A distributor of sports goods sells training equipment to table tennis clubs, schools and families. It needs a ball launcher that stands on the end of the table and plays balls to a beginner who has no partner. The player should see and change speed, spin and rate at the machine, and also from the far end of the table. Balls should go alternately to the left and right, over a chosen width, or always to one spot. Parents and caretakers carry it, fill it and clear jams, so it must come apart without special tools where balls pass. It is used indoors.

It must take standard balls (40.0 to 40.6 mm, 2.7 g) and suit a standard table (2,740 x 1,525 mm, net 152.5 mm high). The distributor already stocks a 12 V, 5 A adapter with a 5.5 x 2.1 mm plug.

The maker is a small-appliance firm with its own toolroom and assembly hall. It has regular suppliers of cast, stamped, machined, moulded, extruded and printed parts, springs, rubber goods, electronics and standard hardware.

| Need | Target or limit |
|---|---|
| Yearly volume | 4,000 |
| Factory cost | 60 euros, adapter excluded |
| Size in use | 330 x 280 x 600 mm at most |
| Mass without balls | 3.2 kg at most |
| Balls held | at least 50 |
| Rate | 30 to 70 balls a minute |
| Ball speed | 4.5 to 7.5 m/s, landing on the far half |
| Spin | topspin and backspin, set apart from speed |
| Widest spread | at least 0.9 m, 2 m away; two narrower ones and one fixed spot |
| Supply | 12 V, 30 W running |
| Stability | stands on a 10° slope |
| Life | 300 hours of play |

**Design reasoning**

Heights are from the table, x and y from the column's axis; balls leave toward -x.

**What the table asks of the throw**

1. *The throwing angle must be adjustable.* The ball leaves 227 mm up and about 1.2 m from the net. Without air drag, a 4.5 m/s ball thrown at 12° reaches the net only 117 mm up and hits it. At 18° it passes more than 230 mm up. A 7.5 m/s ball lands on the far half at about 5°. The head therefore tilts from 2° down to 18° up.

2. *Two driven wheels, one above the other.* One wheel against a fixed pad is cheaper, but the ball then moves at half the rim's speed. A 42 mm tyre at 5,000 rpm runs at 11 m/s, which gives only 5.5 m/s, and spin is tied to speed. With two wheels the ball takes the mean of both rims. A plain 7.5 m/s needs 3,410 rpm. With rims at 11 and 4 m/s the ball still leaves at 7.5 m/s, with strong spin.

3. *Soft tyres on a 37 mm gap.* The wheels stand 79 mm apart, so a 40 mm ball presses about 1.5 mm into each sponge tyre. I estimate 10 N for the largest ball. The wheel's middle is 17 mm from the motor's boss, so the 2.3 mm shaft sees 10 x 17 / 1.19 = 143 MPa. Each wheel can sit on its motor without bearings of its own if the shaft's steel bears that for 1.26 million balls; the motor's maker has to state its fatigue strength. The chute's floor keeps 43 mm from the upper tyre, so that tyre can't press a ball against the floor.

**Spreading the balls**

4. *Feed, head and hopper swing together on one column.* Swinging only the head would need a bearing around a 43 mm ball passage. The column needs two 22 mm acetal bushes. It is a 19 mm steel tube with a 13 mm bore, through which the feed motor's lead and plug pass. Strength doesn't set its size: the machine tips at about 4 N on the hopper's rim, which is 4 x 405 / 526 = 3 MPa at the upper bush. With the clamp of decision 10, a pull of 50 N makes 38 MPa there. At the lead's 10 mm port it makes 50 x 355 / 267 = 66 MPa, or about 200 MPa at the hole's edge with a notch factor of 3. The steel yields at 235 MPa.

5. *One motor feeds and swings.* A separate swing motor would need its own driver and a sensor to keep time, and the cost aim rules that out. Gears of 20 and 40 teeth, with an idler between them, turn the crank at half the feed's speed, so one ball goes to each side. For the same reason the tilt is set by hand.

6. *A sliding fulcrum sets the width.* The crank's link works a floating lever, whose other end is pinned to an arm under the drive. A selector slides the lever's fulcrum by rack and pinion. With the fulcrum at the link's pin the sweep is 15° to each side; at that arm's pin the head is held still. The settings are 15, 12, 8 and 0°. Changing the crank's radius instead would mean reaching into a moving part.

**Letting down one ball at a time**

7. *An escapement, one ball a turn.* A pocketed carousel can trap a ball between pocket and cover. Here a 90 mm disc reaches 9.6 mm into the neck and carries the queue. Its flat side lets one ball down onto a leaf spring. The disc then closes above that ball, and an eccentric lets the spring open. The ball drops onto a 35° ramp.

8. *The same shaft stirs the hopper.* Two soft fingers of 60 mm reach break arches over the neck. The upper shaft lifts out with the hopper and drops back in when its flat meets the cam's.

9. *Three 4:1 stages, 64:1.* Eighty turns a minute need 5,120 rpm from a 6,000 rpm motor. With 75% efficiency, 10 mN·m becomes 0.48 N·m, or 8 N at a finger's tip; 63 balls weigh only 1.7 N. Swinging takes little: about 2 kg at 80 mm radius, swinging to and fro 40 times a minute by 15° to each side, needs 0.06 N·m before friction. At the 0.58 N·m current limit the last mesh carries 0.58 / 0.0192 = 30 N.

**Standing still and light**

10. *A wide, heavy foot.* The nearest line between feet is 69 mm from the column. With its centre of mass near the column's axis, the machine tips on a 10° slope only if that centre is above 69 / tan 10° = 391 mm, where only funnel and hopper stand. The 2 mm steel bottom plate puts 0.6 kg low down. Still, 4 N at the rim is a light pull, and a child at the table's end could bring the machine down on itself. Before release the base needs a clamp that grips the table's end, of 0.4 kg at most; its hold against a pull over that end, its fit to common tables and its cost have to be worked out.

**Materials and processes at 4,000 a year**

- Housings, chassis and feed block: moulded ABS, walls mostly 2 to 2.5 mm, drafted. Printing would take hours a set; moulds also give the screw bosses and bearing seats.
- Gears: moulded acetal and PA6, alternated to limit wear. The middle mesh is acetal on acetal, because one gear serves two stages and saves a mould.
- Head bracket, chute cheek, wheels and link: glass-filled PA6, for stiffness.
- Funnel, guards and cam cover: polycarbonate. Hopper: clear SAN, which costs less. Its screws sit in radial slots, as the two plastics shrink unalike.
- Bottom plate and dial: laser-cut steel, so they need no press tool.
- Column, shafts and wheel arbors: turned steel.

**Bought parts and wiring**

- Three identical 12 V brushed motors, polymer bushes, pins, levelling feet, display, remote control, jack and switch.
- The main board limits each wheel motor to 1.3 A and the feed to 0.9 A. With 0.9 W / 12 V = 0.08 A for the controls that is 3.58 A, under the 4 A fuse. On a jam the controller turns the motor back and on again. Doing so over and over could catch fingers in the opened neck, so after one failed try it must keep all motors off until the start key on the machine is pressed, even if the player has to walk round. This lock-out has yet to be added: so far only the thermal protector cuts a motor that stays stalled.
- The wheel motors' leads bow behind the head: 118 and 124 mm between grips that move at most 83 and 107 mm apart.

**Putting it together**

1. Snap display and keypad into the base shell; fit jack and switch.
2. Build gears, swing crank and feed motor on the chassis. Setting pins time feed and swing.
3. Drop in the column with its cross pin, pass the motor's plug down it, and fit the cover.
4. Build the selector on the deck, lower the drive through it and fit the circlip. Screw the deck down.
5. Close the feed block round column, spring and head. Add shelf, cam and clear cover.
6. Plug in the leads with the bottom plate held 80 mm off, then close the base.
7. Push on the funnel and hopper.

**Clearing and servicing**

- The hopper pulls off by hand and opens the neck.
- One nut frees each wheel with its bonded tyre.
- Six screws open the base.

**Check against the brief**

- Size: met without the table clamp; 290 x 240 x 526 mm, and 248 mm wide at the ends of the sweep. The clamp may reach 74 mm below the table's surface; whether that is enough is to be checked on common tables.
- Mass: met without the table clamp, 2.8 kg. A clamp of 0.4 kg brings it right to the limit of 3.2 kg, so the two are to be weighed together.
- Balls: met; a heap of 63 ends 14 mm below the rim.
- Ball size and adapter: met; the neck's bore is 43 mm for a 40.6 mm ball, and the jack takes the 5.5 x 2.1 mm plug.
- Rate: the upper end is met by gearing, up to 80 a minute; steady running at 30 a minute (1,920 rpm) and feeding without misses are to be tested.
- Speed and landing: the sums hold without drag; to be tested.
- Spin: wheels are set apart; the amount is to be tested.
- Spread: the ends of the sweep lie 2 x 2 m x tan 15° = 1.07 m apart, with 12°, 8° and a fixed spot besides. Balls leave near those ends, at a point that shifts with the rate, so the 0.9 m is to be tested.
- Supply: met by the sum; to be measured. Three motors at their rated 0.8 A take 28.8 W, though the feed should run below its rating. With a linear regulator the controls would take up to 1.8 W, which is 0.6 W over the limit in all. Their 5 V therefore comes from a switching regulator on the main board: at 80% efficiency, which I assume, they take 5 x 0.15 / 0.8 = 0.9 W. That makes 29.7 W in all, and any efficiency above 63% keeps the sum within the limit. If the measured draw is over 30 W, the main board must hold the motors' running current lower.
- Slope: met by the sum in decision 10.
- Life: to be tested. 300 hours at 70 a minute is 1.26 million strokes of the leaf spring, and the wheel motors' plain bushes carry the nip load.
- Controls: display and keypad are on the base, and a remote control serves the far end; its range is to be tested. The 17 mm digits face the player and can be read from about 200 times their height, 3.4 m.
- Access: met; the hopper lifts off by hand, and ordinary screws hold the feed block and its covers. Two hands carry the machine by its base, under which the feet leave 19 mm for fingers.
- Volume: suits the moulds chosen.
- Cost: not costed; parts, moulds and assembly, with the clamp, have to be priced before release. One motor for feed and swing, hand tilt, shared motors and the SAN hopper serve it.

Trade-offs I accept: the wheels run without speed feedback, so speed drifts with load and supply. No sensor counts balls, so an empty hopper goes unnoticed. The motors aren't sealed against dust.

Two needs are missed. The machine doesn't yet hold against a child's pull on the hopper. The table clamp of decision 10 has still to be worked out before release, and the model doesn't have it. Nor do the motors stay off after a failed try to clear a jam: that lock-out has to be added to the controller before release.

design.py (build123d, millimetres) builds the pieces and their assembly, and ends with product, the parts list, where each made piece names the folder of its shop programs. Its other words: bodies: what moves as one, the first standing still; joins: how the copies of a body hold; joints: a tree, each at 0 in the pose drawn; stops: copies that meet at the end of a range; loops: pins that close a linkage; couples: gears, screws, belts and cables; followers: pushed along until they touch; cables: drawn only; order: each copy with the way it comes from, and how far; show: about six seconds of the product at work; comes_out: pulls right out; along: threaded on before the wire is fixed; beside: lies by the product; bends: pressed aside as the other moves; limbs: a latch, tab or flap that bends as part of its piece; yearly: how many are made in a year; spec: the ratings, loads, sizes and flows of such a product; drives: what moves each axis; tools: tool points with their payload. Part 1 of 3:

FILE: design.py
"""Two-wheel table-top table tennis robot. The origin lies on the table under the column; balls leave toward -x."""
import math
from functools import cache

from build123d import *


# ---- Shop standards
DRAFT, RIB_DRAFT = 1.0, 0.6
WALL, THIN = 2.5, 2.0
PILOT, CLEAR, BOSS = 2.4, 3.2, 6.4  # for 2.9 tapping screws
SMALL_PILOT, SMALL_CLEAR, SMALL_BOSS = 1.85, 2.4, 4.8  # for 2.2 tapping screws
LARGE_PILOT, LARGE_CLEAR, LARGE_WELL = 2.8, 3.8, 7  # for 3.5 tapping screws
SETTING_HOLE = 3.1  # for the 3 mm pins that hold a piece in its place during assembly
PRESS, LIGHT_PRESS, LAND = 0.08, 0.05, 2.8  # light where ABS or PC would crack; a moulded seat grips on a parallel land
BALL_D, PASSAGE = 40, 43.5  # ITTF ball, 40.0 to 40.6
SIDE, END = Plane.XZ, Plane.YZ  # heights on SIDE run toward -y, on END toward +x

# ---- Base
FLANGE_X, FLANGE_Y, FLANGE_Z = (-125, 85), 101, (19, 28)
BASE_X, BASE_Y = (-120, 81), 96.5  # where the slopes stand on the flange
TOP_X, TOP_Y, BASE_TOP = (-103, 25), 88, 93
STEP_X, STEP_Z, LEDGE = (27, 42), 86, 0.6
PLATE_Z, PLATE_T = 19.5, 2
PLATE_TOP = PLATE_Z + PLATE_T
PLATE_X, PLATE_Y = (FLANGE_X[0] + 3, FLANGE_X[1] - 3), FLANGE_Y - 3
PLATE_SCREWS = [(x, s * y) for x, y in ((-116.3, 52), (10, 93.2), (75.5, 52)) for s in (1, -1)]
PLATE_VENTS, VENT_SLOT = [(45, y) for y in range(-40, 41, 10)], (30, 4)
FEET, FOOT_D, CLINCH_HOLE = [(x, s * y) for x, y in ((-108, 71), (69, 79)) for s in (1, -1)], 32, 8.7
FRONT_LEAN = (TOP_X[0] - BASE_X[0]) / (BASE_TOP - FLANGE_Z[1])
SIDE_LEAN = (BASE_Y - TOP_Y) / (BASE_TOP - FLANGE_Z[1])
REAR_LEAN, NICHE_LEAN = (BASE_X[1] - STEP_X[1]) / (STEP_Z - FLANGE_Z[1]), math.tan(math.radians(DRAFT))
DISPLAY_UP, KEYPAD_UP, KEYPAD_X = 34, 31.5, -49  # above the flange
NICHE_X, NICHE_Y, NICHE_Z, INLET_Z = 54, 38, 34, 48  # for the jack and the switch
DISPLAY = Plane((BASE_X[0] + DISPLAY_UP * FRONT_LEAN, 0, FLANGE_Z[1] + DISPLAY_UP), (0, -1, 0), (-1, 0, FRONT_LEAN))
KEYPAD = Plane((KEYPAD_X, KEYPAD_UP * SIDE_LEAN - BASE_Y, FLANGE_Z[1] + KEYPAD_UP), (1, 0, 0), (0, -1, SIDE_LEAN))
INLET = Plane((NICHE_X + (BASE_TOP - INLET_Z) * NICHE_LEAN, 0, INLET_Z), (0, 1, 0), (1, 0, NICHE_LEAN))
JACK_AT, JACK_HOLE, SWITCH_AT, SWITCH_HOLE = (-22, 0), 8.2, (22, 0), (19.2, 12.9)

# ---- Display and keypad, each on the plane of its slope
BEZEL_T, FILM_T, FILM_R, BOARD_T, BOARD_DEPTH = 1.6, 0.5, 1.5, 1.6, 6
RIM_T, RIM_DEPTH, BARB, BARB_L, BRIDGE_L = 1.2, 4.6, 0.6, 8, 26
DISPLAY_BEZEL, DISPLAY_FACE, DISPLAY_WINDOW, DISPLAY_BOARD = (88, 46), (82, 39), (78, 40), (72, 36)
DISPLAY_SCREWS = [(u, v) for u in (-31, 31) for v in (-13, 13)]
DIGITS_AT, DIGITS, DIGIT_PITCH, SEGMENT = (0, 4), (49, 21), 16, (8, 1.3)
DISPLAY_LAMPS, RECEIVER_AT, LAMP_D = [(-12, -12.5), (12, -12.5)], (0, -12.5), 5
KEY_BEZEL, KEY_FACE, KEY_WINDOW, KEY_BOARD = (86, 55), (81, 50), (78, 46), (74, 45.2)
KEY_SCREWS = [(u, v) for u in (-20, 20) for v in (-19.6, 19.6)]
KEYS_AT, KEY_PITCH, KEY_D, KEY_TOP = (-20, 0), 12, 8.4, 3
KEYS = [(KEYS_AT[0] + i * KEY_PITCH, KEYS_AT[1] + j * KEY_PITCH) for i in (-1, 0, 1) for j in (-1, 0, 1)]
START_AT, START_KEY, KEY_LAMPS = (16.5, -1.5), (16, 12), [(8, 13), (29.5, 13)]
MAIN_AT, MAIN_BOARD, STANDOFF_H, STANDOFF_D = (-30, 10), (84, 64), 8, 4.2
MAIN_SCREWS = [(x, y) for x in (-37, 37) for y in (-27, 27)]
MAIN_Z = PLATE_Z + STANDOFF_H
INLET_SOCKET, POWER_SOCKETS = (25, -25), [(0, 25), (20, 25), (-20, 25)]  # lower wheel, upper wheel, feed motor
PANEL_SOCKETS, DISPLAY_SOCKET, KEY_SOCKET = [(-18, -25), (6, -25)], (30.5, 0), (16.5, -12)  # the tails of each come out beside what stands in front
SOCKET_PITCH, SOCKET_W, SOCKET_H, PLUG_H = 2.5, 5.8, 7, 9.5  # JST XH
INLET_PITCH, INLET_PIN_HOLE, INLET_SIZE, INLET_H, INLET_PLUG_H = 3.96, 1.7, (7.9, 8.5), 10.9, 16.5  # JST VH
BASE_CLIP_AT, BASE_CLIP_Z = (-8, 26), 49  # holds the feed motor's lead under the column

# ---- Deck, swing selector and column
DECK_X, DECK_Y, DECK_TOP = (-94.5, 12.5), 82.5, 121
DECK_UNDER = DECK_TOP - WALL
DECK_SCREWS = [(-82, 66), (-82, -66), (-8, 73), (-36, -75)]
GROMMETS, GROMMET_HOLE, PLUG_WAY = [(-38, 43), (-23, 43)], 9, 10  # a motor's plug, 8.4 across its corners, passes both
COLUMN_D, COLUMN_BORE, COLUMN_Z, COLUMN_MOUTH_R = 19, 13, (60, 228), 1.5  # its ends
TOWER_D, TOWER_Z, TOWER_HOLE = 28, (67, DECK_TOP), 27.1
BUSH_D, BUSH_L, BUSH_FLANGE = 22, 8, (26, 1.5)
CIRCLIP_Z, CIRCLIP_T, CIRCLIP_GROOVE = 62.8, 1.2, 18  # DIN 471 19 x 1.2
HUB_SCREW_Z, COLUMN_PORT_Z = 146, 171
CROSS_PIN_D, CROSS_PIN_HOLE, PLATE_PIN_Z, PLATE_PIN_L, BLOCK_PIN_Z, BLOCK_PIN_L = 4, 3.98, 182.9, 40, 217.5, 60  # they clock the drive and the block to the column
HOOD_X, HOOD_Y, HOOD_TOP, HOOD_BEAD, HOOD_FOOT = (-27, 8.5), (-65, 17), 131, (4, 1.2), 1.2
DIAL_AT, DIAL_R, DIAL_T, DIAL_HOLE, TICK_R = (-49, -20), 37, 1.2, 11.2, (14.5, 18)
LEVER_AT, LEVER_ANGLE, LEVER_SWEEP, SETTINGS = (-50, -38), 168, 90, 4
LEVER_Z, LEVER_TOP, LEVER_L, LEVER_SHAFT, LEVER_SEAT = 122.7, 135.5, 26, 8, 131.9
SELECTOR_M, SELECTOR_TEETH, SLIDER_Z = 1, 30, (114.4, 118.4)
SELECTOR_R = SELECTOR_M * SELECTOR_TEETH / 2
SLIDER_TRAVEL = SELECTOR_R * math.radians(LEVER_SWEEP)
SLIDER_ANGLE, GUIDE_D, GUIDE_Z = -12, 6, 114.1  # the slider is drawn turned back by that angle, so that it runs along y
GUIDE_X, GUIDE_YS = -19.5, (-15, 8)  # as the slider is drawn
DETENT_T, DETENT_R, DETENT_W, DETENT_END, DETENT_REACH = 0.4, 1.6, 10, 5, 21.5
DETENT_LEG, DETENT_ANGLE, NOTCH = 1.6, 40, 1.4
TILLER_R, TILLER_W, DOG, DOG_TAPER = 21, 11, (2.7, 4), 5
ROCKER_L, ROCKER_W, ROCKER_Z, FULCRUM_D, FULCRUM_TOP = 23, 9.5, (121.1, 124.7), 5, 123.1

# ---- Feed and swing drive
SHAFT_X, SHAFT_D, FLAT, JOURNAL_D = 58, 6, 2, 4  # FLAT: from the axis
MODULE, PINION, WHEEL, SHIFT = 0.8, 12, 48, 0.3  # three stages of 4:1
SWING_PINION, IDLER, CRANK_GEAR = 20, 24, 40  # 2:1, one ball to each side
STAGE_WAYS, SWING_WAY, CRANK_ANGLE, CRANK_R = (120, 0, 80), -108, -97, 10.5
PIN_D, PIN_Z, PIN_L, IDLER_PIN_Z, IDLER_PIN_L = 3, 153.5, 30, 136, 20
FEED_GEAR_Z, STAGE_Z, STAGE_PINION_H, STAGE_WHEEL_H = (160, 166), (160, 167.5), 8, 4
MOTOR_PINION_Z, SWING_GEAR_Z, HUBS_MEET = (172.5, 180.5), (142.2, 148.2), 154
CHASSIS_Z, HUB_D, HUB_Z = (156, 158.5), 32, 137
GEAR_PLATE_Z, GEAR_PLATE_LEGS = (182.5, 185), [(14, 24), (14, -24), (90, -25), (93, 52)]
LEAD_HOLE, PLATE_CLIP_AT, PLATE_CLIP_ANGLE = (46, -16), (20, -12), 65
FEED_TIMING_R, CRANK_TIMING_R = 13, 11  # setting holes
BOX_X, BOX_Y, BOX_Z, BOX_SCREWS = (24.5, 75.5), (-62, 14), 133, [(29, -57.5), (71, -57.5), (29, 9.5), (71, -24)]
COVER_X, COVER_Y, COVER_Z = (-21, 103), 65, (155.8, 187.2, 252)
COVER_FRONT = [(26, COVER_Z[1]), (32, 199), (39, COVER_Z[2])]
COVER_SCREWS, REAR_SCREWS = [(17, -55), (17, 55)], [(-34, 161.8), (34, 161.8)]  # from below and from behind
REAR_SCREW_END = COVER_X[1] - 11.5
COVER_VENTS, VENT_Z = range(56, 93, 4), (196, 226)  # on the motor's side
CRANK_Z, LINK_Z, LINK_EYE, CRANK_PIN_D, CRANK_JOURNAL = (129, 132.7), (124.8, 128.8), (10.5, 5), 6, 10
SHAFT_Z, CLIP_GROOVE, CLIP_T, SHAFT_CLIP_Z = (135.5, 302), 5, 0.7, 180.6  # DIN 6799 5
SHAFT_BUSH, FOOT_BUSH = (SHAFT_D, 8, 6, 12, 1), (JOURNAL_D, 5.5, 6, 9.5, 0.75)  # bore, outside, length, flange and its thickness
MOTOR_D, MOTOR_L, MOTOR_BOSS, MOTOR_SHAFT, MOTOR_HOLES = 27.7, 38, (10, 2.5), (2.3, 16), 16  # size 385 can
MOTOR_FLAT, MOTOR_FLAT_L = 0.85, 9.5  # 2.0 across the flat, which ends inside the arbor and stops the pinion

# ---- Feed block and shelf
BLOCK_X, BLOCK_Y, BLOCK_Z = (-35.5, 30), 35, (212, 293)
COLLAR_D, COLLAR_TOP, SPIGOT_D, SPIGOT_TOP = 54.5, 307, 47.3, 321
SPIGOT_BORE, SPIGOT_OFFSET = 43, 1.15  # set back, so that the cam's rim lies well under the waiting ball
LABEL_AT, LABEL, LABEL_FRAME = (-2.5, 251.5), (38, 52), (45, 59)
RAMP_FOOT, RAMP_L, RAMP_ANGLE, GUIDE_END = (-21.5, 223.5), 42, 35, 277
TIES, CLAMP_GAP, CLAMP_TOP = [(-16, 217.5), (16, 217.5)], 0.5, 250  # the seam stands open round the column
SADDLE_Z, JAW_X = (226.4, 230.2), (5.2, 7.6)  # the rib that rests on the column's end, and those that grip it
STRUT_X, STRUT_Y, STRUT_Z = (31.5, 48), 12, 262  # the shelf's two struts
OUTLET_Y, OUTLET_Z, OUTLET_SCREWS = 29, (253, 288), [(y, z) for y in (-21, 21) for z in (262, 282)]
ARCH_TOP = 268
SPRING_AT, SPRING_Y, SPRING_T, SPRING_R = (4.5, 223.8), (-8.5, 8.5), 0.3, 2
SPRING_LEGS, SPRING_BENDS, SPRING_FREE = (22.2, 29, 27, 2.5), (33, -71, 62), 22  # free: it springs so far back at its first bend
SPRING_HOLE = (5, SPRING_AT[0] - sum(SPRING_Y) / 2)
SPRING_FENCES, SPRING_SETTING, GATE_WINDOW = (220.2, 238), (18.7, 256.9), (38, 9.5, 274)  # the window: to x, half width, from z
SHELF_R, SHELF_Z, SHELF_BOSS_TOP, LUG_AT, LUG_Y = 47.7, 281, 286, (26.5, 284.5), 47
DOME_R, DOME_TOP, LOBE_R, LOBE_TOP, DOME_WALL = 47.3, 302.5, 17.5, 319, 1.6
DOME_RIBS, DOME_RIB_D, LOBE_RING, LOBE_HOLE = range(-90, 91, 36), 1.6, (16, 0.6), 11.6
DOME_SCREWS = [(-26.5, 42.7), (-26.5, -42.7)]  # under the hoods
CAM_R, CAM_CHORD, CAM_Z, CAM_HUB_Z = 45, 28.5, (298, 300), (288, 315.5)
CAM_LEAD_IN, CAM_LEAD_END = 8, 80  # the leading edge is an arc about a point so far out, and meets the rim at that angle
ECCENTRIC_D, ECCENTRICITY, ECCENTRIC_Z, ECCENTRIC_ANGLE = 44, 8, 286, 200  # timed to throw near the ends of the swing
CAM_ROOM = DOME_R - DOME_WALL

# ---- Head
NIP, THROW, WHEEL_CENTRES = (-80.5, 227), 12, 79
TYRE_D, TYRE_BORE, RIM_D, TYRE_W, WHEEL_RIBS = 42, 31.6, 32, 16, 4
PIVOT, PIVOT_D, CLAMP_AT, ARC_RANGE = (-28, 217.2), 5, (-19, 242), (-14, 6)
CLAMP_FLATS = 7  # ISO 4017 M4 head
CHUTE_Y, FLOOR, FLOOR_R = 22.5, [(-63, 202.3), (-49, 204.5), (-27.5, 218.4)], 40  # 43 clear of the upper tyre all along
CHEEK_SCREWS = [(-52, 201.3), (-42.5, 205.1)]
LEAD_CLIP_AT, LEAD_CLIP_REACH, LEAD_CLIP_T, LEAD_D, LEAD_Y = (-71, 211.5), 8, 0.8, 4, 60.5
SLEEVE_D, SLEEVE_Y, SLEEVE_BORE, CAP_T = 38.5, (17, 66.5), 34.2, 1.5
GUARD_R, GUARD_H, GUARD_BAND = 27.5, 32, (0.7, 5)
COLLAR_Y, ARBOR_COLLAR, ARBOR_D, ARBOR_END, SET_SCREW_Y = (7.5, 14.4), 10, 8, -16.5, 11
WHEEL_FACE, RING_T, RING_H, ARBOR_ANGLES = -4, 1.5, 7.5, (-135, 135)
ARBOR_BORE, ARBOR_DEPTH, ARBOR_THREAD_END, ARBOR_FLAT = MOTOR_SHAFT[0] + 0.02, 12, 2.5, 3.2

# ---- Funnel, hopper and stirrer
HOPPER_HALF, HOPPER_Z, HOPPER_ARCS = (145, 120), (430, 526), (150, 230, 85)  # radii of ends, sides and corners
BEAD, BEAD_H, FLANGE_INSET, MOUTH_INSET = 1.3, 7, 6.5, 18
HOPPER_SCREWS, HOPPER_SEAT = [(133, 0), (-133, 0), (0, 108), (0, -108)], 1.8
HOPPER_SLOT = 1  # each screw's travel toward the middle and back, since hopper and funnel shrink unalike
FUNNEL_WALL = 2.2
FUNNEL_ROWS = [  # front x, rear x, half width, front z, rear z, share of the hopper's outline; the skin blends their corners
    (-127, 127, 102, 429, 429, 1), (-126.5, 126.3, 101.4, 424, 397, 1), (-112.5, 125.3, 100.3, 400.5, 362, 1),
    (-72, 81, 63.5, 381, 353, 0.5), (-27.5, 42, 27.5, 360.5, 350, 0), (-26.7, 26.7, 26.7, 340, 330, 0), (-26.3, 26.3, 26.3, 320, 318, 0),
    (-26, 26, 26, COLLAR_TOP, COLLAR_TOP, 0)]
NECK_KEY = (5, 5)
FUNNEL_BOSS_Z, STIRRER_Z = (349, 360), (302, 380)
STIRRER_REACH, FINGER_Z, FINGER_W, FINGER_H, FINGER_ANGLE = 60, 376, (7.5, 5), 6, 135
STIRRER_BARB_Z, STIRRER_PRESS = 376, 0.3
FUNNEL_SEAT_END = FUNNEL_BOSS_Z[1] - SHAFT_BUSH[2] + 1
STIRRER_CLIP_Z, STIRRER_SEAT = LOBE_TOP - DOME_WALL, FUNNEL_BOSS_Z[1] + 1.8
FEED_FLATS = [(SWING_GEAR_Z[0], FEED_GEAR_Z[1]), (CAM_HUB_Z[0], SHAFT_Z[1])]
STIRRER_FLATS = [(STIRRER_Z[0], CAM_HUB_Z[1] + 0.5), (STIRRER_SEAT, STIRRER_Z[1])]
REMOTE, REMOTE_AT = (100, 42, 8), (25, 126, 0)
BALLS = [
    (-35.8, -34.7, 392.5), (1.1, -74.3, 395.6), (1.7, 74.7, 395.6), (-59.1, -2.8, 400), (-55.5, 37.3, 400.9), (27.7, 35.8, 401.4), (101.8, -2.8, 401.9),
    (50.6, -35, 402), (62.6, 15.8, 402), (24.5, -4.4, 402), (-37.5, 73, 404.7), (-38.1, -72.9, 404.7), (95.8, 35.2, 413.4), (-75, -60.3, 414.4),
    (94.3, -39.4, 416.8), (-93.1, 9.4, 417.6), (-5.5, -26.7, 417.7), (-28.2, 14.2, 419.3), (59.7, 51.6, 419.9), (-88.2, 49.1, 421.1), (-4.3, 46.2, 423.4),
    (64.5, -65.3, 424.4), (26, 72.3, 427.5), (67.9, -12.3, 430.3), (15.5, -61.4, 430.9), (-42.7, -21.2, 431.7), (-82.6, -25.9, 433.8), (38.5, 15.2, 434.2),
    (30, -24.4, 436.4), (-42, 49.3, 436.9), (-23.7, -56, 438.2), (-61.5, 14.5, 441.9), (-16, 79.4, 442.9), (105.1, -4.2, 443.1), (1.5, 2.9, 444),
    (75.8, 23.7, 446.4), (86.4, 62.5, 447.9), (-114.6, 13, 451.4), (44.5, -86.5, 452), (-54.8, 84.3, 452), (4.9, -93.7, 452.4), (114.3, 33.8, 452.4),
    (54.3, 86.3, 452.4), (-72.2, -80.8, 452.5), (107.6, -52.5, 452.5), (-93.4, 69.4, 455.5), (45.2, 47.4, 457.2), (57.4, -46.5, 459.2), (-113.5, -26.2, 459.9),
    (-33.9, -88.4, 461.6), (5.5, 51.4, 462.1), (-29, 18.2, 465.3), (-20.9, -22.6, 465.5), (80.6, -78.1, 467.9), (-79.1, -44.8, 469.1), (76.1, -12.5, 469.7),
    (37, -3.2, 469.9), (-62.1, 50, 471.7), (-39.5, -54.5, 482.4), (14, -69.1, 483.1), (-90.7, 24.8, 484.3), (-72.2, -10.6, 488.9), (49.6, -85.6, 492.2)]


def polar(at, r, angle):
    return at[0] + r * math.cos(math.radians(angle)), at[1] + r * math.sin(math.radians(angle))


def on_slider(x, y):
    return polar(polar((0, 0), x, SLIDER_ANGLE), y, SLIDER_ANGLE + 90)


def meshed(angle, driver, follower, way):
    """The angle of a gear that lies toward way from one that stands at angle."""
    return way + 180 + 180 / follower + (way - angle) * driver / follower


SHAFT_AT, STAGE = (SHAFT_X, 0), MODULE * (PINION + WHEEL) / 2
STAGES = [polar(SHAFT_AT, STAGE, STAGE_WAYS[0])]
STAGES.append(polar(STAGES[0], STAGE, STAGE_WAYS[1]))
MOTOR_AT = polar(STAGES[1], STAGE, STAGE_WAYS[2])
STAGE_ANGLES = [0]
for stage_way in STAGE_WAYS:
    STAGE_ANGLES.append(meshed(STAGE_ANGLES[-1], WHEEL, PINION, stage_way))
IDLER_AT = polar(SHAFT_AT, MODULE * (SWING_PINION + IDLER) / 2, SWING_WAY)
CRANK_AT = polar(IDLER_AT, MODULE * (IDLER + CRANK_GEAR) / 2, SWING_WAY)
IDLER_ANGLE = meshed(0, SWING_PINION, IDLER, SWING_WAY)
CRANK_PIN = polar(CRANK_AT, CRANK_R, CRANK_ANGLE)
TILLER_PIN, ROCKER_PIN, FULCRUM = (on_slider(0, -TILLER_R - reach) for reach in (0, ROCKER_L, SLIDER_TRAVEL))
ROCKER_ANGLE, GUIDES = SLIDER_ANGLE - 90, [on_slider(GUIDE_X, y) for y in GUIDE_YS]
TILLER_Z = TOWER_Z[1] + BUSH_FLANGE[1]
LINK_L, LINK_EYE_Z = math.dist(CRANK_PIN, ROCKER_PIN), LINK_Z[1] - LINK_EYE[1]
LINK_ANGLE = math.degrees(math.atan2(ROCKER_PIN[1] - CRANK_PIN[1], ROCKER_PIN[0] - CRANK_PIN[0]))
WHEELS = [polar(NIP, s * WHEEL_CENTRES / 2, 90 - THROW) for s in (1, -1)]
MOTOR_SCREWS = [(-MOTOR_HOLES / 2, 0), (MOTOR_HOLES / 2, 0)]
BLOCK_IN = BLOCK_Y - WALL
SPRING_X = BLOCK_X[1] - WALL - 0.1
SPRING_KNEE = (SPRING_X, SPRING_AT[1] - SPRING_HOLE[0] + SPRING_LEGS[0])
LEAD_CLIP_RISE = LEAD_D / 2 + LEAD_CLIP_T + 0.1
PLATE_CLIP_Z = COLUMN_PORT_Z + LEAD_CLIP_RISE
DETENT_FOOT = DETENT_REACH + DETENT_END - DETENT_LEG * math.cos(math.radians(DETENT_ANGLE)) - (2 * DETENT_R + DETENT_T) * math.sin(math.radians(DETENT_ANGLE))
DETENT_LEGS, DETENT_BENDS = (DETENT_FOOT, DETENT_LEG, DETENT_LEG), (DETENT_ANGLE, -2 * DETENT_ANGLE)
DETENT_HOLES, DETENT_Z = [(DETENT_END, 0)], GUIDE_Z - DETENT_T
GUIDE_WASHERS = list(zip(GUIDES, (DETENT_Z, GUIDE_Z)))


# ---- Sketches and features that many pieces use
def box(xs, ys, r=0):
    with BuildSketch() as s, Locations((sum(xs) / 2, sum(ys) / 2)):
        size = abs(xs[1] - xs[0]), abs(ys[1] - ys[0])
        RectangleRounded(*size, r) if r else Rectangle(*size)
    return s.sketch


def panel(size, r=0, at=(0, 0), grow=0):
    return box(*((c - w / 2 - grow, c + w / 2 + grow) for c, w in zip(at, size)), r)


def discs(d, points=((0, 0),)):
    with BuildSketch() as s, Locations(*points):
        Circle(d / 2)
    return s.sketch


def shape(points, r=0, inset=0):
    if sum(a[0] * b[1] - a[1] * b[0] for a, b in zip(points, [*points[1:], points[0]])) < 0:
        points = points[::-1]
    with BuildSketch() as s:
        Polygon(*points, align=None)
        if inset:
            offset(amount=-inset, kind=Kind.INTERSECTION)
        if r:
            fillet(s.vertices(), r)
    return s.sketch


def slot(a, b, width):
    with BuildSketch() as s:
        SlotCenterPoint(((a[0] + b[0]) / 2, (a[1] + b[1]) / 2), b, width)
    return s.sketch


def dee(d, flat):
    """A circle with a flat toward +x."""
    with BuildSketch() as s:
        Circle(d / 2)
        add(box((flat, d), (-d, d)), mode=Mode.SUBTRACT)
    return s.sketch


def teeth(count, module=MODULE, shift=0):
    """An involute gear of 20 degrees, a tooth on +x, thinned by 0.08 modules for backlash."""
    pressure, pitch = math.radians(20), module * count / 2
    base, tip, root = pitch * math.cos(pressure), pitch + module * (1 + shift), pitch - module * (1.25 - shift)
    involute = lambda a: math.tan(a) - a
    half = lambda r: math.degrees((math.pi / 2 + 2 * shift * math.tan(pressure) - 0.08) / count + involute(pressure) - involute(math.acos(base / max(r, base))))
    foot = max(base, root)
    flank = lambda r, side, turn=0: polar((0, 0), r, turn + side * half(r))
    with BuildLine() as tooth:
        for side in (-1, 1):
            ThreePointArc(flank(foot, side), flank((foot + tip) / 2, side), flank(tip, side))
            if root < base:
                Line(flank(root, side), flank(foot, side))
        Line(flank(tip, -1), flank(tip, 1))
        Line(flank(root, 1), flank(root, -1, 360 / count))
    with BuildSketch() as s:
        make_face([e.rotate(Axis.Z, k * 360 / count) for k in range(count) for e in tooth.edges()])
    return s.sketch


def oval(inset):
    """The hopper's outline of eight arcs."""
    (a, b), (end, side, corner) = HOPPER_HALF, HOPPER_ARCS
    with BuildSketch() as s:
        add(discs(2 * (end - inset), [(a - end, 0)]))
        for r, centre in ((end, (end - a, 0)), (side, (0, b - side)), (side, (0, side - b))):
            add(discs(2 * (r - inset), [centre]), mode=Mode.INTERSECT)
        fillet([v for v in s.vertices() if abs(v.X) > 1 and abs(v.Y) > 1], corner - inset)
    return s.sketch


def prism(sketch, z0, z1, taper=0.0, on=Plane.XY, edge=0):
    """A sketch extruded from height z0 to z1 of a plane. It narrows by taper on the way; edge rounds its far end."""
    with BuildPart() as p:
        extrude(sketch, amount=abs(z1 - z0), dir=(0, 0, 1), taper=taper)
        if edge:
            fillet(p.edges().group_by(Axis.Z)[-1], edge)
    return (p.part if z1 > z0 else p.part.mirror(Plane.XY)).moved(on.offset(z0).location)


def pad(*args, **words):
    add(prism(*args, **words))


def pocket(*args, **words):
    add(prism(*args, **words), mode=Mode.SUBTRACT)


def turned(profile, r=0):
    """Points (radius, z) revolved about z."""
    with BuildPart() as p:
        revolve(shape(profile, r).moved(SIDE.location), Axis.Z)
    return p.part


def seat(d, points, z0, z1, lead=0.4, land=LAND):
    """Bores from z0 to z1: a lead-in chamfer, a drafted length and a parallel land."""
    way, drafted = math.copysign(1, z1 - z0), abs(z1 - z0) - lead - land
    mouth = d / 2 + max(drafted, 0) * math.tan(math.radians(0.7))
    bore = turned([(0, z0), (mouth + lead, z0), (mouth, z0 + way * lead), *([(d / 2, z1 - way * land)] if drafted > 0 else []), (d / 2, z1), (0, z1)])
    add([bore.moved(Pos(*p)) for p in points], mode=Mode.SUBTRACT)


def bosses(points, z0, z1, depth, d=BOSS, hole=PILOT, on=Plane.XY):
    """Screw bosses that grow from z0 to z1, with pilot holes in their ends."""
    pad(discs(d + 2 * abs(z1 - z0) * math.tan(math.radians(RIB_DRAFT)), points), z0, z1, RIB_DRAFT, on)
    pocket(discs(hole, points), z1, z1 + math.copysign(depth, z0 - z1), RIB_DRAFT, on)


def leaf(legs, bends, t, r, width, holes):
    """A bent strip whose first leg lies along +x on z = 0."""
    with BuildPart() as p:
        with BuildSketch(SIDE):
            with BuildLine():
                run = Line((0, t / 2), (legs[0], t / 2))
                for angle, leg in zip(bends, legs[1:]):
                    bend = JernArc(run @ 1, run % 1, r + t / 2, angle)
                    run = Line(bend @ 1, bend @ 1 + (bend % 1) * leg)
            trace(line_width=t)
        extrude(amount=width / 2, both=True)
        pocket(discs(CLEAR, holes), 0, t)
    return p.part


# ---- Base
def base_body(inset):
    """The sloping walls above the flange."""
    drop = 9
    low = FLANGE_Z[1] - drop
    side = [(BASE_X[0] - drop * FRONT_LEAN, low), (BASE_X[1] + drop * REAR_LEAN, low), (STEP_X[1], STEP_Z), (STEP_X[0], STEP_Z), (TOP_X[1], BASE_TOP), (TOP_X[0], BASE_TOP)]
    end = [(-BASE_Y - drop * SIDE_LEAN, low), (BASE_Y + drop * SIDE_LEAN, low), (TOP_Y, BASE_TOP), (-TOP_Y, BASE_TOP)]
    with BuildPart() as p:
        pad(shape(side, inset=inset), -150, 150, on=SIDE)
        add(prism(shape(end, inset=inset), -150, 150, on=END), mode=Mode.INTERSECT)
        split(bisect_by=Plane.XY.offset(FLANGE_Z[1] - max(inset, 1)))
        if not inset:
            fillet([e for e in p.edges() if e.center().Z > FLANGE_Z[1]], 2)
        pocket(box((NICHE_X - inset, 100), (-NICHE_Y - inset, NICHE_Y + inset), 3 + inset), BASE_TOP, NICHE_Z - inset, DRAFT)
    return p.part


def base_openings(reach):
    """The windows in the front and the side, and the inlet's holes, each level and out to reach."""
    def window(size, slope, lean):
        rise = math.cos(math.atan(lean))
        level = Plane(slope.origin, slope.x_dir, (slope.z_dir.X, slope.z_dir.Y, 0))
        outline = box((-size[0] / 2, size[0] / 2), (-(size[1] / 2 + WALL * lean) * rise, size[1] / 2 * rise), 1)
        return prism(outline, -10, reach, on=level).split(slope.offset(-WALL - 0.3), Keep.TOP)

    rear = Plane(INLET.origin, INLET.x_dir, (1, 0, 0))
    return [window(DISPLAY_WINDOW, DISPLAY, FRONT_LEAN), window(KEY_WINDOW, KEYPAD, SIDE_LEAN),
            prism(discs(JACK_HOLE, [JACK_AT]), -WALL - 0.3, reach, on=rear), prism(panel(SWITCH_HOLE, at=SWITCH_AT), -WALL - 0.3, reach, on=rear)]


def make_base_shell():
    with BuildPart() as p:
        pad(box(FLANGE_X, (-FLANGE_Y, FLANGE_Y), 3), *FLANGE_Z, DRAFT, edge=1)
        add(base_body(0))
        with BuildPart(mode=Mode.SUBTRACT):
            pad(box((FLANGE_X[0] + WALL, FLANGE_X[1] - WALL), (WALL - FLANGE_Y, FLANGE_Y - WALL), 1), FLANGE_Z[0], FLANGE_Z[1] - WALL, DRAFT)
            add(base_body(WALL))
            pocket(discs(BOSS + 0.8, PLATE_SCREWS), BASE_TOP, PLATE_TOP, RIB_DRAFT)
        pocket(discs(PILOT, PLATE_SCREWS), PLATE_TOP, PLATE_TOP + 10, RIB_DRAFT)
        for s in (1, -1):  # the step runs on as a ledge along each side, as far as the keypad
            back = [(s * (TOP_Y - LEDGE + (BASE_TOP - z) * SIDE_LEAN), z) for z in (STEP_Z, BASE_TOP)]
            pocket(shape([*back, (s * BASE_Y, BASE_TOP), (s * BASE_Y, STEP_Z)]), KEYPAD_X + KEY_BEZEL[0] / 2, STEP_X[1], on=END)
        for s in (1, -1):  # lips that locate the deck
            pad(box((DECK_X[0] + 8, DECK_X[1] - 8), (s * (DECK_Y - 4), s * (DECK_Y - 2.7))), BASE_TOP, BASE_TOP + 2)
        pad(box((DECK_X[0] + 2.7, DECK_X[0] + 4), (8 - DECK_Y, DECK_Y - 8)), BASE_TOP, BASE_TOP + 2)
        bosses(DECK_SCREWS, BASE_TOP, DECK_UNDER, 12, BOSS - 0.6)
        pocket(discs(3.2, DECK_SCREWS), BASE_TOP - WALL, DECK_UNDER - 14, DRAFT)
        pocket(box((-74, -19), (-60, 60), 6), BASE_TOP - WALL, BASE_TOP)
        bosses([BASE_CLIP_AT], BASE_TOP - WALL, BASE_CLIP_Z, 10.5)
        pocket(discs(4.2, [BASE_CLIP_AT]), BASE_TOP, BASE_CLIP_Z + 12.5, RIB_DRAFT)
        pocket(discs(TOWER_HOLE), BASE_TOP - WALL, BASE_TOP)  # steadies the deck's tower
        add(base_openings(8), mode=Mode.SUBTRACT)
    return p.part


def main_places(points):
    return [(MAIN_AT[0] + x, MAIN_AT[1] + y) for x, y in points]


def make_bottom_plate():
    with BuildPart() as p:
        with BuildSketch():
            add(box(PLATE_X, (-PLATE_Y, PLATE_Y), 3))
            for d, points in ((CLEAR, PLATE_SCREWS), (CLINCH_HOLE, FEET), (STANDOFF_D, main_places(MAIN_SCREWS))):
                add(discs(d, points), mode=Mode.SUBTRACT)
            with Locations(*PLATE_VENTS):
                SlotOverall(*VENT_SLOT, mode=Mode.SUBTRACT)
        extrude(amount=PLATE_T)
    return p.part


def barb_slots(window, z0, z1, inner=-RIM_T - 0.2, length=BRIDGE_L):
    """The slots that free a bezel's two snap bridges."""
    edge = window[0] / 2 - 0.2
    return [prism(box((s * (edge + inner), s * (edge + 1.3)), (-length / 2, length / 2)), z0, z1) for s in (1, -1)]


def bezel(size, face, window, screws):
    """A frame that snaps into a window of the base, with a recess for its film and bosses for its board."""
    edge = window[0] / 2 - 0.2
    with BuildPart() as p:
        pad(panel(size, 2), 0, BEZEL_T + FILM_T + 0.1, 3, edge=0.6)
        pocket(panel(face, FILM_R, grow=0.15), BEZEL_T, 3)
        pad(panel(window, 1.2, grow=-0.2), 0, -RIM_DEPTH, RIB_DRAFT)
        pocket(panel(window, grow=-0.2 - RIM_T), -RIM_DEPTH, 0, RIB_DRAFT)
        add(barb_slots(window, 0, BEZEL_T), mode=Mode.SUBTRACT)
        for s in (1, -1):
            hook = [(edge - 0.5, -WALL - 0.05), (edge + BARB, -WALL - 0.05), (edge + BARB, -WALL - 0.5), (edge - 0.1, -RIM_DEPTH), (edge - 0.5, -RIM_DEPTH)]
            pad(shape([(s * x, z) for x, z in hook]), -BARB_L / 2, BARB_L / 2, on=SIDE)
        bosses(screws, 0, -BOARD_DEPTH, 6, SMALL_BOSS, SMALL_PILOT)
    return p.part


def display_holes():
    return [panel(DIGITS, 0.5, DIGITS_AT, 0.2), discs(LAMP_D + 0.3, [*DISPLAY_LAMPS, RECEIVER_AT])]


def keypad_holes():
    return [discs(KEY_D + 0.4, KEYS), panel(START_KEY, 1.7, START_AT, 0.2), discs(LAMP_D + 0.3, KEY_LAMPS)]


def make_display_bezel():
    with BuildPart() as p:
        add(bezel(DISPLAY_BEZEL, DISPLAY_FACE, DISPLAY_WINDOW, DISPLAY_SCREWS))
        for holes in display_holes():
            pocket(holes, 0, BEZEL_T)
    return p.part


def make_keypad_bezel():
    with BuildPart() as p:
        add(bezel(KEY_BEZEL, KEY_FACE, KEY_WINDOW, KEY_SCREWS))
        for holes in keypad_holes():
            pocket(holes, 0, BEZEL_T)
    return p.part


def flat_piece(size, r, thickness, holes=()):
    with BuildPart() as p:
        with BuildSketch():
            RectangleRounded(*size, r)
            for hole in holes:
                add(hole, mode=Mode.SUBTRACT)
        extrude(amount=thickness)
    return p.part


def make_display_face():
    return flat_piece(DISPLAY_FACE, FILM_R, FILM_T, display_holes())


def make_keypad_face():
    return flat_piece(KEY_FACE, FILM_R, FILM_T, keypad_holes())


def make_name_plate():
    return flat_piece(LABEL, FILM_R, FILM_T)


def make_main_board():
    return flat_piece(MAIN_BOARD, 2, BOARD_T, [discs(CLEAR, MAIN_SCREWS), discs(INLET_PIN_HOLE, [(INLET_SOCKET[0] + s * INLET_PITCH / 2, INLET_SOCKET[1]) for s in (1, -1)])])


def make_display_board():
    return flat_piece(DISPLAY_BOARD, 2, BOARD_T, [discs(SMALL_CLEAR, DISPLAY_SCREWS)])


def make_key_board():
    return flat_piece(KEY_BOARD, 2, BOARD_T, [discs(SMALL_CLEAR, KEY_SCREWS)])


def make_key_mat():
    with BuildPart() as p:
        pad(panel((2 * KEY_PITCH + 10.4,) * 2, 2, KEYS_AT), -1, 0)
        pad(discs(KEY_D, KEYS), 0, KEY_TOP, 2, edge=0.8)
        pad(discs(3, KEYS), -1, -1.4)  # plungers over the switches
        pad(discs(3, [polar(KEYS_AT, KEY_PITCH / math.sqrt(2), a) for a in range(45, 360, 90)]), -1, -BOARD_DEPTH, 2)
    return p.part


def make_start_key():
    with BuildPart() as p:
        pad(panel(START_KEY, 2, grow=2), -1, 0)
        pad(panel(START_KEY, 1.5), 0, KEY_TOP, 2, edge=0.8)
        pad(discs(3), -1, -1.4)
        pad(discs(2.2, [(x, y) for x in (-8, 8) for y in (-6, 6)]), -1, -BOARD_DEPTH, 2)
    return p.part


# ---- Deck and swing selector
def deck_body(inset):
    return prism(box((DECK_X[0] + inset, DECK_X[1] - inset), (inset - DECK_Y, DECK_Y - inset), max(3 - inset, 1)), BASE_TOP, DECK_TOP - inset, DRAFT, edge=0 if inset else 1.5)


def make_deck():
    with BuildPart() as p:
        add(deck_body(0))
        pad(discs(TOWER_D + 0.6), BASE_TOP, TOWER_Z[1], RIB_DRAFT)
        add(deck_body(WALL), mode=Mode.SUBTRACT)
        pad(discs(TOWER_D - 0.6), DECK_UNDER, TOWER_Z[0], RIB_DRAFT)
        pocket(discs(BUSH_D - 0.4), TOWER_Z[1], TOWER_Z[0], RIB_DRAFT)
        seat(BUSH_D - PRESS, [(0, 0)], TOWER_Z[1], TOWER_Z[1] - BUSH_L - 0.1)
        seat(BUSH_D - PRESS, [(0, 0)], TOWER_Z[0], TOWER_Z[0] + BUSH_L + 0.1)
        pad(box((-1, 1), (11.8, DECK_Y - 1.8)), DECK_UNDER, BASE_TOP + 5, RIB_DRAFT)  # braces the tower
        pad(discs(DIAL_HOLE - 0.2, [LEVER_AT]), DECK_TOP, LEVER_Z - 0.2)
        seat(LEVER_SHAFT + 0.15, [LEVER_AT], DECK_UNDER, LEVER_Z)
        pad(discs(GUIDE_D + 0.05, GUIDES), DECK_UNDER, GUIDE_Z, RIB_DRAFT)
        pocket(discs(CLEAR + 0.1, GUIDES + DECK_SCREWS), SLIDER_Z[0] - 1, DECK_TOP, RIB_DRAFT)
        pocket(discs(GROMMET_HOLE, GROMMETS), DECK_UNDER, DECK_TOP)
        pocket(slot(on_slider(0, 0.3 - TILLER_R), on_slider(0, -0.3 - TILLER_R - SLIDER_TRAVEL), FULCRUM_D + 0.1), DECK_UNDER, DECK_TOP)
    return p.part


def make_column_bush():
    bore, outside, (flange, t) = COLUMN_D / 2 + 0.075, BUSH_D / 2, BUSH_FLANGE
    with BuildPart() as p:
        add(turned([(bore, -BUSH_L), (outside - 0.4, -BUSH_L), (outside, 0.8 - BUSH_L), (outside, 0), (flange / 2, 0), (flange / 2, t), (bore + 0.5, t), (bore, t - 0.5)]))
    return p.part


def hood_body(inset):
    return prism(box((HOOD_X[0] + inset, HOOD_X[1] - inset), (HOOD_Y[0] + inset, HOOD_Y[1] - inset), 1.5), DECK_TOP, HOOD_TOP - inset, DRAFT, edge=0 if inset else 0.8)


def hood_notches():
    return [prism(discs(TOWER_D + 0.8), DECK_TOP, HOOD_TOP, RIB_DRAFT), prism(box((0, 20), (ROCKER_PIN[1] - 13, ROCKER_PIN[1] + 13)), DECK_TOP, LINK_Z[1] + 0.4, 3)]


def make_link_hood():
    with BuildPart() as p:
        add(hood_body(0))
        pad(slot(*((HOOD_X[0] + HOOD_BEAD[0] / 2 + 0.5, y) for y in (HOOD_Y[0] + 3, HOOD_Y[1] - 3)), HOOD_BEAD[0]), HOOD_TOP - 1, HOOD_TOP + HOOD_BEAD[1], DRAFT, edge=HOOD_BEAD[1] - 0.1)
        pad(box((HOOD_X[0] + 1.5, HOOD_X[1] - 1.5), (HOOD_Y[0] - HOOD_FOOT, HOOD_Y[0] + 1)), DECK_TOP, DECK_TOP + HOOD_FOOT, DRAFT)
        add(hood_body(THIN - 0.3), mode=Mode.SUBTRACT)
        (x0, y0), (x1, y1) = GUIDES
        pad(box((HOOD_X[0] + 1, x0), (y0 - 2.7, y0 + 2.7)) + box((x1 - 2.7, x1 + 2.7), (y1, HOOD_Y[1] - 1)), HOOD_TOP - 1, DECK_TOP, RIB_DRAFT)  # tie the bosses to the walls
        bosses(GUIDES, HOOD_TOP - 1, DECK_TOP, 8.9, BOSS - 0.6)
        add(hood_notches(), mode=Mode.SUBTRACT)
    return p.part


def tick_lines():
    angles = [LEVER_ANGLE + k * LEVER_SWEEP / (SETTINGS - 1) for k in range(SETTINGS)]
    return [[polar(LEVER_AT, r, a) for r in TICK_R] for a in angles]


def make_dial():
    with BuildPart() as p:
        with BuildSketch():
            add(discs(2 * DIAL_R, [DIAL_AT]))
            add(box((HOOD_X[0] - 0.2, 0), (-DECK_Y, DECK_Y)), mode=Mode.SUBTRACT)
            add(discs(DIAL_HOLE, [LEVER_AT]), mode=Mode.SUBTRACT)
        extrude(amount=DIAL_T)
        for a, b in tick_lines():
            pocket(slot(a, b, 0.2), DIAL_T - 0.3, DIAL_T)
    return p.part


def make_lever():
    with BuildPart() as p:
        pad(discs(27), LEVER_Z, LEVER_Z + 1.5, 15)
        pad(slot((3, 0), (LEVER_L - 2, 0), 4), LEVER_Z, LEVER_TOP - 1, DRAFT)
        pocket(shape([(6, LEVER_TOP - 1), (LEVER_L - 8, LEVER_TOP - 2.5), (LEVER_L + 1, LEVER_TOP - 6.5), (LEVER_L + 1, LEVER_TOP), (6, LEVER_TOP)]), -3, 3, on=SIDE)
        pad(discs(4.8, [(LEVER_L - 2.4, 0)]), LEVER_Z, LEVER_TOP - 4.5, DRAFT, edge=1)  # the pointer
        pad(discs(12), LEVER_Z, LEVER_TOP, DRAFT, edge=0.8)
        pocket(dee(LEVER_SHAFT - 0.1, 3.05), LEVER_Z, LEVER_Z + 6, RIB_DRAFT)
        pocket(discs(6.2), LEVER_TOP, LEVER_SEAT, DRAFT)
        pocket(discs(CLEAR + 0.2), LEVER_TOP, LEVER_Z, DRAFT)
    return p.part


def make_selector_pinion():
    top = DECK_UNDER - 0.2
    with BuildPart() as p:
        pad(teeth(SELECTOR_TEETH, SELECTOR_M).rotate(Axis.Z, SLIDER_ANGLE - LEVER_ANGLE), SLIDER_Z[0] - 0.2, top)
        pocket(discs(23) - discs(11), SLIDER_Z[0] - 0.2, top - THIN)
        pad(discs(LEVER_SHAFT), top, LEVER_Z - 0.1, RIB_DRAFT)
        pad(dee(LEVER_SHAFT - 0.2, 3), LEVER_Z - 0.1, LEVER_Z + 6, RIB_DRAFT)
        pocket(discs(PILOT), LEVER_Z + 6, LEVER_Z - 2, RIB_DRAFT)
        pocket(discs(4.2), SLIDER_Z[0] - 0.2, LEVER_Z - 4.5, DRAFT)
    return p.part


def make_selector_slider():
    """Its peg is the rocker's fulcrum. The four settings move it from the link's pin in to the tiller's: 15, 12, 8 and 0 degrees to each side."""
    height, step, tooth = SLIDER_Z[1] - SLIDER_Z[0], SLIDER_TRAVEL / (SETTINGS - 1), math.pi * SELECTOR_M
    lever_x, lever_y = polar(polar((0, 0), LEVER_AT[0], -SLIDER_ANGLE), LEVER_AT[1], 90 - SLIDER_ANGLE)
    pitch_x, peg = lever_x + SELECTOR_R, -TILLER_R - SLIDER_TRAVEL
    root, tip, flank = pitch_x + 1.25 * SELECTOR_M, pitch_x - SELECTOR_M, math.tan(math.radians(20)) * SELECTOR_M
    rack = [(x, lever_y + (k + 0.5) * tooth + s * (tooth / 4 - 0.05 + flank * (x - pitch_x))) for k in range(-9, 2) for x, s in ((root, -1), (tip, -1), (tip, 1), (root, 1))]
    end, top, inner = rack[0][1] - 1, GUIDE_YS[1] + 6.5, 2 * GUIDE_X - root
    with BuildPart() as p:
        with BuildSketch():
            add(shape([(root, end), (inner, end), (inner, peg - 18), (4.5, peg - 4), (4.5, peg + 4.5), (inner, peg + 12), (inner, top), (root, top), *rack[::-1]]))
            add(slot((GUIDE_X, GUIDE_YS[1] - 0.1), (GUIDE_X, GUIDE_YS[0] - SLIDER_TRAVEL + 0.1), GUIDE_D + 0.25), mode=Mode.SUBTRACT)
        extrude(amount=height)
        pad(discs(FULCRUM_D, [(0, peg)]), height, FULCRUM_TOP - SLIDER_Z[0], edge=0.3)
        pocket(discs(1.8, [(0, peg)]), 0, height + 2, DRAFT)
        half = NOTCH / math.tan(math.radians(DETENT_ANGLE))
        for y in (GUIDE_YS[0] - DETENT_REACH - k * step for k in range(SETTINGS)):
            pocket(shape([(y - half, 0), (y + half, 0), (y, NOTCH)]), tip - 1, GUIDE_X + 7, on=END)
    return p.part


def dogs(play=0):
    """Two wedges that key the tiller to the chassis; the weight seats them without play."""
    half, lean, z1 = DOG[1] / 2, math.tan(math.radians(DOG_TAPER)) * WALL, HUB_Z + WALL
    flanks, inner = shape([(-half, HUB_Z), (half, HUB_Z), (half - lean, z1), (lean - half, z1)]), COLUMN_D / 2 + 0.4
    return [prism(flanks, s * (inner - 3 * play), s * (inner + DOG[0] + play), on=END) for s in (1, -1)]


def make_tiller():
    """The neck under the chassis, with an arm that carries the rocker."""
    low, top = LINK_Z
    with BuildPart() as p:
        pad(discs(TOWER_D + 0.2), low, HUB_Z, RIB_DRAFT)
        pad(discs(TOWER_D + 0.2), low, TILLER_Z, DRAFT)
        pad(slot((0, 0), TILLER_PIN, TILLER_W), low, top, DRAFT)
        pocket(discs(TOWER_D - 4.4), HUB_Z, low, RIB_DRAFT)
        for s in (1, -1):
            pad(box((s * (COLUMN_D / 2 + 0.2), s * (TOWER_D / 2 - 1)), (-DOG[1] / 2 - 0.15, DOG[1] / 2 + 0.15)), low, HUB_Z, RIB_DRAFT)
        add(dogs())
        pocket(discs(COLUMN_D + 0.1), low, TILLER_Z)
        seat(CRANK_PIN_D + 0.1, [TILLER_PIN], low, top)
    return p.part

def make_rocker():
    """A floating lever between the tiller and the link, with a groove for its fulcrum."""
    low, top = ROCKER_Z
    ends = [(0, 0), (ROCKER_L, 0)]
    with BuildPart() as p:
        pad(slot(*ends, ROCKER_W), top, low, DRAFT)
        pad(discs(CRANK_PIN_D, ends), top, LINK_Z[1], edge=0.5)
        pocket(discs(2.4, ends), LINK_Z[1], top + 0.5, DRAFT)
        pocket(panel((3 * ROCKER_L, FULCRUM_D + 0.1)), low, FULCRUM_TOP + 0.1)
    return p.part


def make_detent_spring():
    """Its ridge presses the slider against the deck, and is still 0.7 mm from free where it lies in the notch of a setting."""
    return leaf(DETENT_LEGS, DETENT_BENDS, DETENT_T, DETENT_R, DETENT_W, DETENT_HOLES)


def make_column():
    r, bore, (low, top), groove = COLUMN_D / 2, COLUMN_BORE / 2, COLUMN_Z, CIRCLIP_Z + CIRCLIP_T + 0.05
    with BuildPart() as p:
        add(turned([(bore, low), (r - 0.8, low), (r, low + 0.8), (r, CIRCLIP_Z - 0.05), (CIRCLIP_GROOVE / 2, CIRCLIP_Z - 0.05), (CIRCLIP_GROOVE / 2, groove), (r, groove), (r, top - 0.5), (r - 0.5, top), (bore, top)]))
        fillet(p.edges().group_by(Axis.Z)[0].sort_by(SortBy.RADIUS)[0], COLUMN_MOUTH_R)  # the feed motor's lead goes in here
        pocket(discs(3, [(0, HUB_SCREW_Z)]), 0, -r, on=SIDE)
        pocket(discs(CROSS_PIN_HOLE, [(0, PLATE_PIN_Z), (0, BLOCK_PIN_Z)]), r, -r, on=SIDE)
        pocket(discs(PLUG_WAY, [(0, COLUMN_PORT_Z)]), 0, r, on=END)
    return p.part


# ---- Drive
def make_chassis():
    (under, top), inset = CHASSIS_Z, THIN + 0.3
    xs, y = (COVER_X[0] + inset, COVER_X[1] - inset), COVER_Y - inset
    with BuildPart() as p:
        pad(box(xs, (-y, y), 4), under, top + 5, 2)
        pocket(box((xs[0] + 1.8, xs[1] - 1.8), (1.8 - y, y - 1.8), 2.2), top + 5, top, DRAFT)
        for s in (1, -1):  # ribs from the hub to the rim
            pad(slot((0, s * 15.5), (0, s * (y - 1)), 1.6), top, top + 5, RIB_DRAFT)
        pad(slot((8, -14), (xs[1] - 1, -44), 1.6), top, top + 5, RIB_DRAFT)
        pad(discs(HUB_D), under, HUB_Z, DRAFT, edge=1)
        pocket(discs(HUB_D - 2 * WALL), top + 5, HUB_Z + WALL, DRAFT)
        pad(box((-3.5, 3.5), (5, HUB_D / 2 - 1.5)), HUB_Z + WALL, HUB_SCREW_Z + 4, RIB_DRAFT)
        for angle in (210, 330):
            pad(slot(polar((0, 0), 8, angle), polar((0, 0), 13.5, angle), 1.8), HUB_Z + WALL, HUB_SCREW_Z + 4, RIB_DRAFT)
        seat(COLUMN_D + 0.2, [(0, 0)], HUB_SCREW_Z + 4, HUB_Z, land=13)
        add(hub_screw_hole(HUB_D), mode=Mode.SUBTRACT)
        add(dogs(0.2), mode=Mode.SUBTRACT)
        for y, z in REAR_SCREWS:
            pad(box((REAR_SCREW_END - THIN, COVER_X[1] - THIN - 0.05), (y - 3, y + 3)), under, z + 3.2, RIB_DRAFT)
        add(rear_screw_holes(PILOT, REAR_SCREW_END, COVER_X[1]), mode=Mode.SUBTRACT)
        pad(discs(7, STAGES), under, PIN_Z - 1.5, DRAFT)
        for at, z in zip(STAGES, STAGE_Z):
            pad(discs(7, [at]), top, z - 0.1, DRAFT)
            seat(PIN_D - LIGHT_PRESS, [at], z - 0.1, PIN_Z, land=13)
        pad(discs(7, [IDLER_AT]), under, SWING_GEAR_Z[1] + 0.4, DRAFT)
        seat(PIN_D + 0.1, [IDLER_AT], SWING_GEAR_Z[1] + 0.4, IDLER_PIN_Z + IDLER_PIN_L + 0.5)
        bosses([MOTOR_AT], top, MOTOR_PINION_Z[0] - 0.5, 12, BOSS, 3.6)  # keeps the pinion on its shaft
        pocket(discs(19, [SHAFT_AT]), under, top)
        pocket(discs(SETTING_HOLE, [(SHAFT_X - FEED_TIMING_R, 0)]), under, top)
        pocket(discs(CLEAR, COVER_SCREWS + BOX_SCREWS + GEAR_PLATE_LEGS), under, top)
    return p.part


def hub_screw_hole(reach):
    at = [(0, HUB_SCREW_Z)]
    return prism(discs(CLEAR + 0.2, at), -8, -reach, on=SIDE) + prism(discs(6.2, at), 1 - HUB_D / 2, -reach, on=SIDE)


def rear_screw_holes(d, x0, x1):
    return [prism(discs(d, [at]), x0, x1, on=END) for at in REAR_SCREWS]


def pin_bed():
    """The groove in which the column's cross pin lies, under the cover."""
    r, top = CROSS_PIN_D / 2, GEAR_PLATE_Z[1]
    groove = discs(CROSS_PIN_D, [(0, PLATE_PIN_Z)]) + shape([(-r, PLATE_PIN_Z), (r, PLATE_PIN_Z), (r + 0.3, top), (-r - 0.3, top)])
    return prism(groove, -PLATE_PIN_L / 2 - 0.4, PLATE_PIN_L / 2 + 0.4, on=SIDE)


def make_gear_plate():
    under, top = GEAR_PLATE_Z
    with BuildPart() as p:
        pad(shape([(-14, -12), (10, -31), (98, -31), (98, 60), (56, 60), (10, 31), (-14, 12)], 4), under, top)
        bosses(GEAR_PLATE_LEGS, under, CHASSIS_Z[1], 9, BOSS - 0.4)
        pocket(discs(3.6, GEAR_PLATE_LEGS), top, CHASSIS_Z[1] + 11, RIB_DRAFT)
        pad(discs(COLUMN_D + 4.4), under, under - 4, DRAFT)
        pad(panel((CROSS_PIN_D + 4.6, PLATE_PIN_L + 4.6), 3), under, under - 3.8, DRAFT)
        seat(COLUMN_D + 0.1, [(0, 0)], under - 4, top)
        add(pin_bed(), mode=Mode.SUBTRACT)
        bosses([PLATE_CLIP_AT], under, PLATE_CLIP_Z, top - PLATE_CLIP_Z)
        for at, z in zip(STAGES, STAGE_Z):
            end = z + STAGE_PINION_H + STAGE_WHEEL_H + 0.4
            pad(discs(7, [at]), under, end, DRAFT)
            seat(PIN_D + 0.1, [at], end, PIN_Z + PIN_L + 0.4)
        pad(discs(SHAFT_BUSH[1] + 4.4, [SHAFT_AT]), top, under + SHAFT_BUSH[2] - 1, DRAFT)
        seat(SHAFT_BUSH[1] - LIGHT_PRESS, [SHAFT_AT], under, under + SHAFT_BUSH[2] - 1)
        pocket(discs(MOTOR_BOSS[0] + 0.2, [MOTOR_AT]), under, top)
        pocket(discs(2.7, [(MOTOR_AT[0] + x, MOTOR_AT[1]) for x, _ in MOTOR_SCREWS]), under, top)
        pocket(discs(PLUG_WAY, [LEAD_HOLE]), under, top)
    return p.part


def cover_body(inset):
    low, step, top = COVER_Z
    tall = [(COVER_FRONT[0][0] - 2, step - 4.3), (COVER_X[1] + 5, step - 4.3), (COVER_X[1] + 5, top), *COVER_FRONT[:0:-1]]
    with BuildPart() as upper:
        pad(box((0, COVER_X[1] - 1 - inset), (1 + inset - COVER_Y, COVER_Y - 1 - inset)), step - 4, top - inset, RIB_DRAFT)
        add(prism(shape([(x + inset * 1.05, z) for x, z in tall]), -COVER_Y, COVER_Y, on=SIDE), mode=Mode.INTERSECT)
        fillet([e for e in upper.edges() if e.center().Z > step and abs(e.center().Z - COVER_FRONT[1][1]) > 0.1], 3 - inset)
    with BuildPart() as p:
        pad(box((COVER_X[0] + inset, COVER_X[1] - inset), (inset - COVER_Y, COVER_Y - inset), 5 - inset), low, step - inset, RIB_DRAFT, edge=0 if inset else 0.6)
        add(upper.part)
    return p.part


def cover_vents(reach):
    return [prism(slot((x, VENT_Z[0]), (x, VENT_Z[1]), 1.8), 3.8 - COVER_Y, -reach, on=SIDE) for x in COVER_VENTS]


def make_drive_cover():
    with BuildPart() as p:
        add(cover_body(0))
        add(cover_body(THIN), mode=Mode.SUBTRACT)
        bosses(COVER_SCREWS, COVER_Z[1] - THIN, CHASSIS_Z[1], 22, BOSS - 0.6)
        pocket(discs(COLUMN_D + 0.8), COVER_Z[1] - THIN, COVER_Z[1])
        pocket(discs(SHAFT_D + 1.5, [SHAFT_AT]), COVER_Z[2] - THIN, COVER_Z[2])
        add(cover_vents(COVER_Y), mode=Mode.SUBTRACT)
        add(rear_screw_holes(CLEAR, COVER_X[1] - THIN - 0.3, COVER_X[1]), mode=Mode.SUBTRACT)
    return p.part


def swing_box_body(inset):
    return prism(box((BOX_X[0] + inset, BOX_X[1] - inset), (BOX_Y[0] + inset, BOX_Y[1] - inset), 2), CHASSIS_Z[0], BOX_Z + inset, RIB_DRAFT, edge=0 if inset else 1)


def make_swing_box():
    floor, top = BOX_Z + THIN, SWING_GEAR_Z[0] - 0.1
    with BuildPart() as p:
        add(swing_box_body(0))
        add(swing_box_body(THIN), mode=Mode.SUBTRACT)
        bosses(BOX_SCREWS, floor, CHASSIS_Z[0], 18)
        pad(discs(CRANK_JOURNAL + 4.4, [CRANK_AT]), floor, top, DRAFT)
        seat(CRANK_JOURNAL + 0.05, [CRANK_AT], BOX_Z, top)
        pad(discs(7, [IDLER_AT]), floor, top, DRAFT)
        seat(PIN_D - LIGHT_PRESS, [IDLER_AT], top, IDLER_PIN_Z)
        pad(discs(FOOT_BUSH[1] + 4.4, [SHAFT_AT]), floor, top - FOOT_BUSH[4], DRAFT)
        seat(FOOT_BUSH[1] - LIGHT_PRESS, [SHAFT_AT], top - FOOT_BUSH[4], floor, land=LAND + 1)
        pocket(discs(SETTING_HOLE, [polar(CRANK_AT, -CRANK_TIMING_R, CRANK_ANGLE)]), BOX_Z, floor)
    return p.part


def shaft_bore(grow=-PRESS):
    return dee(SHAFT_D + grow, FLAT + grow / 2)
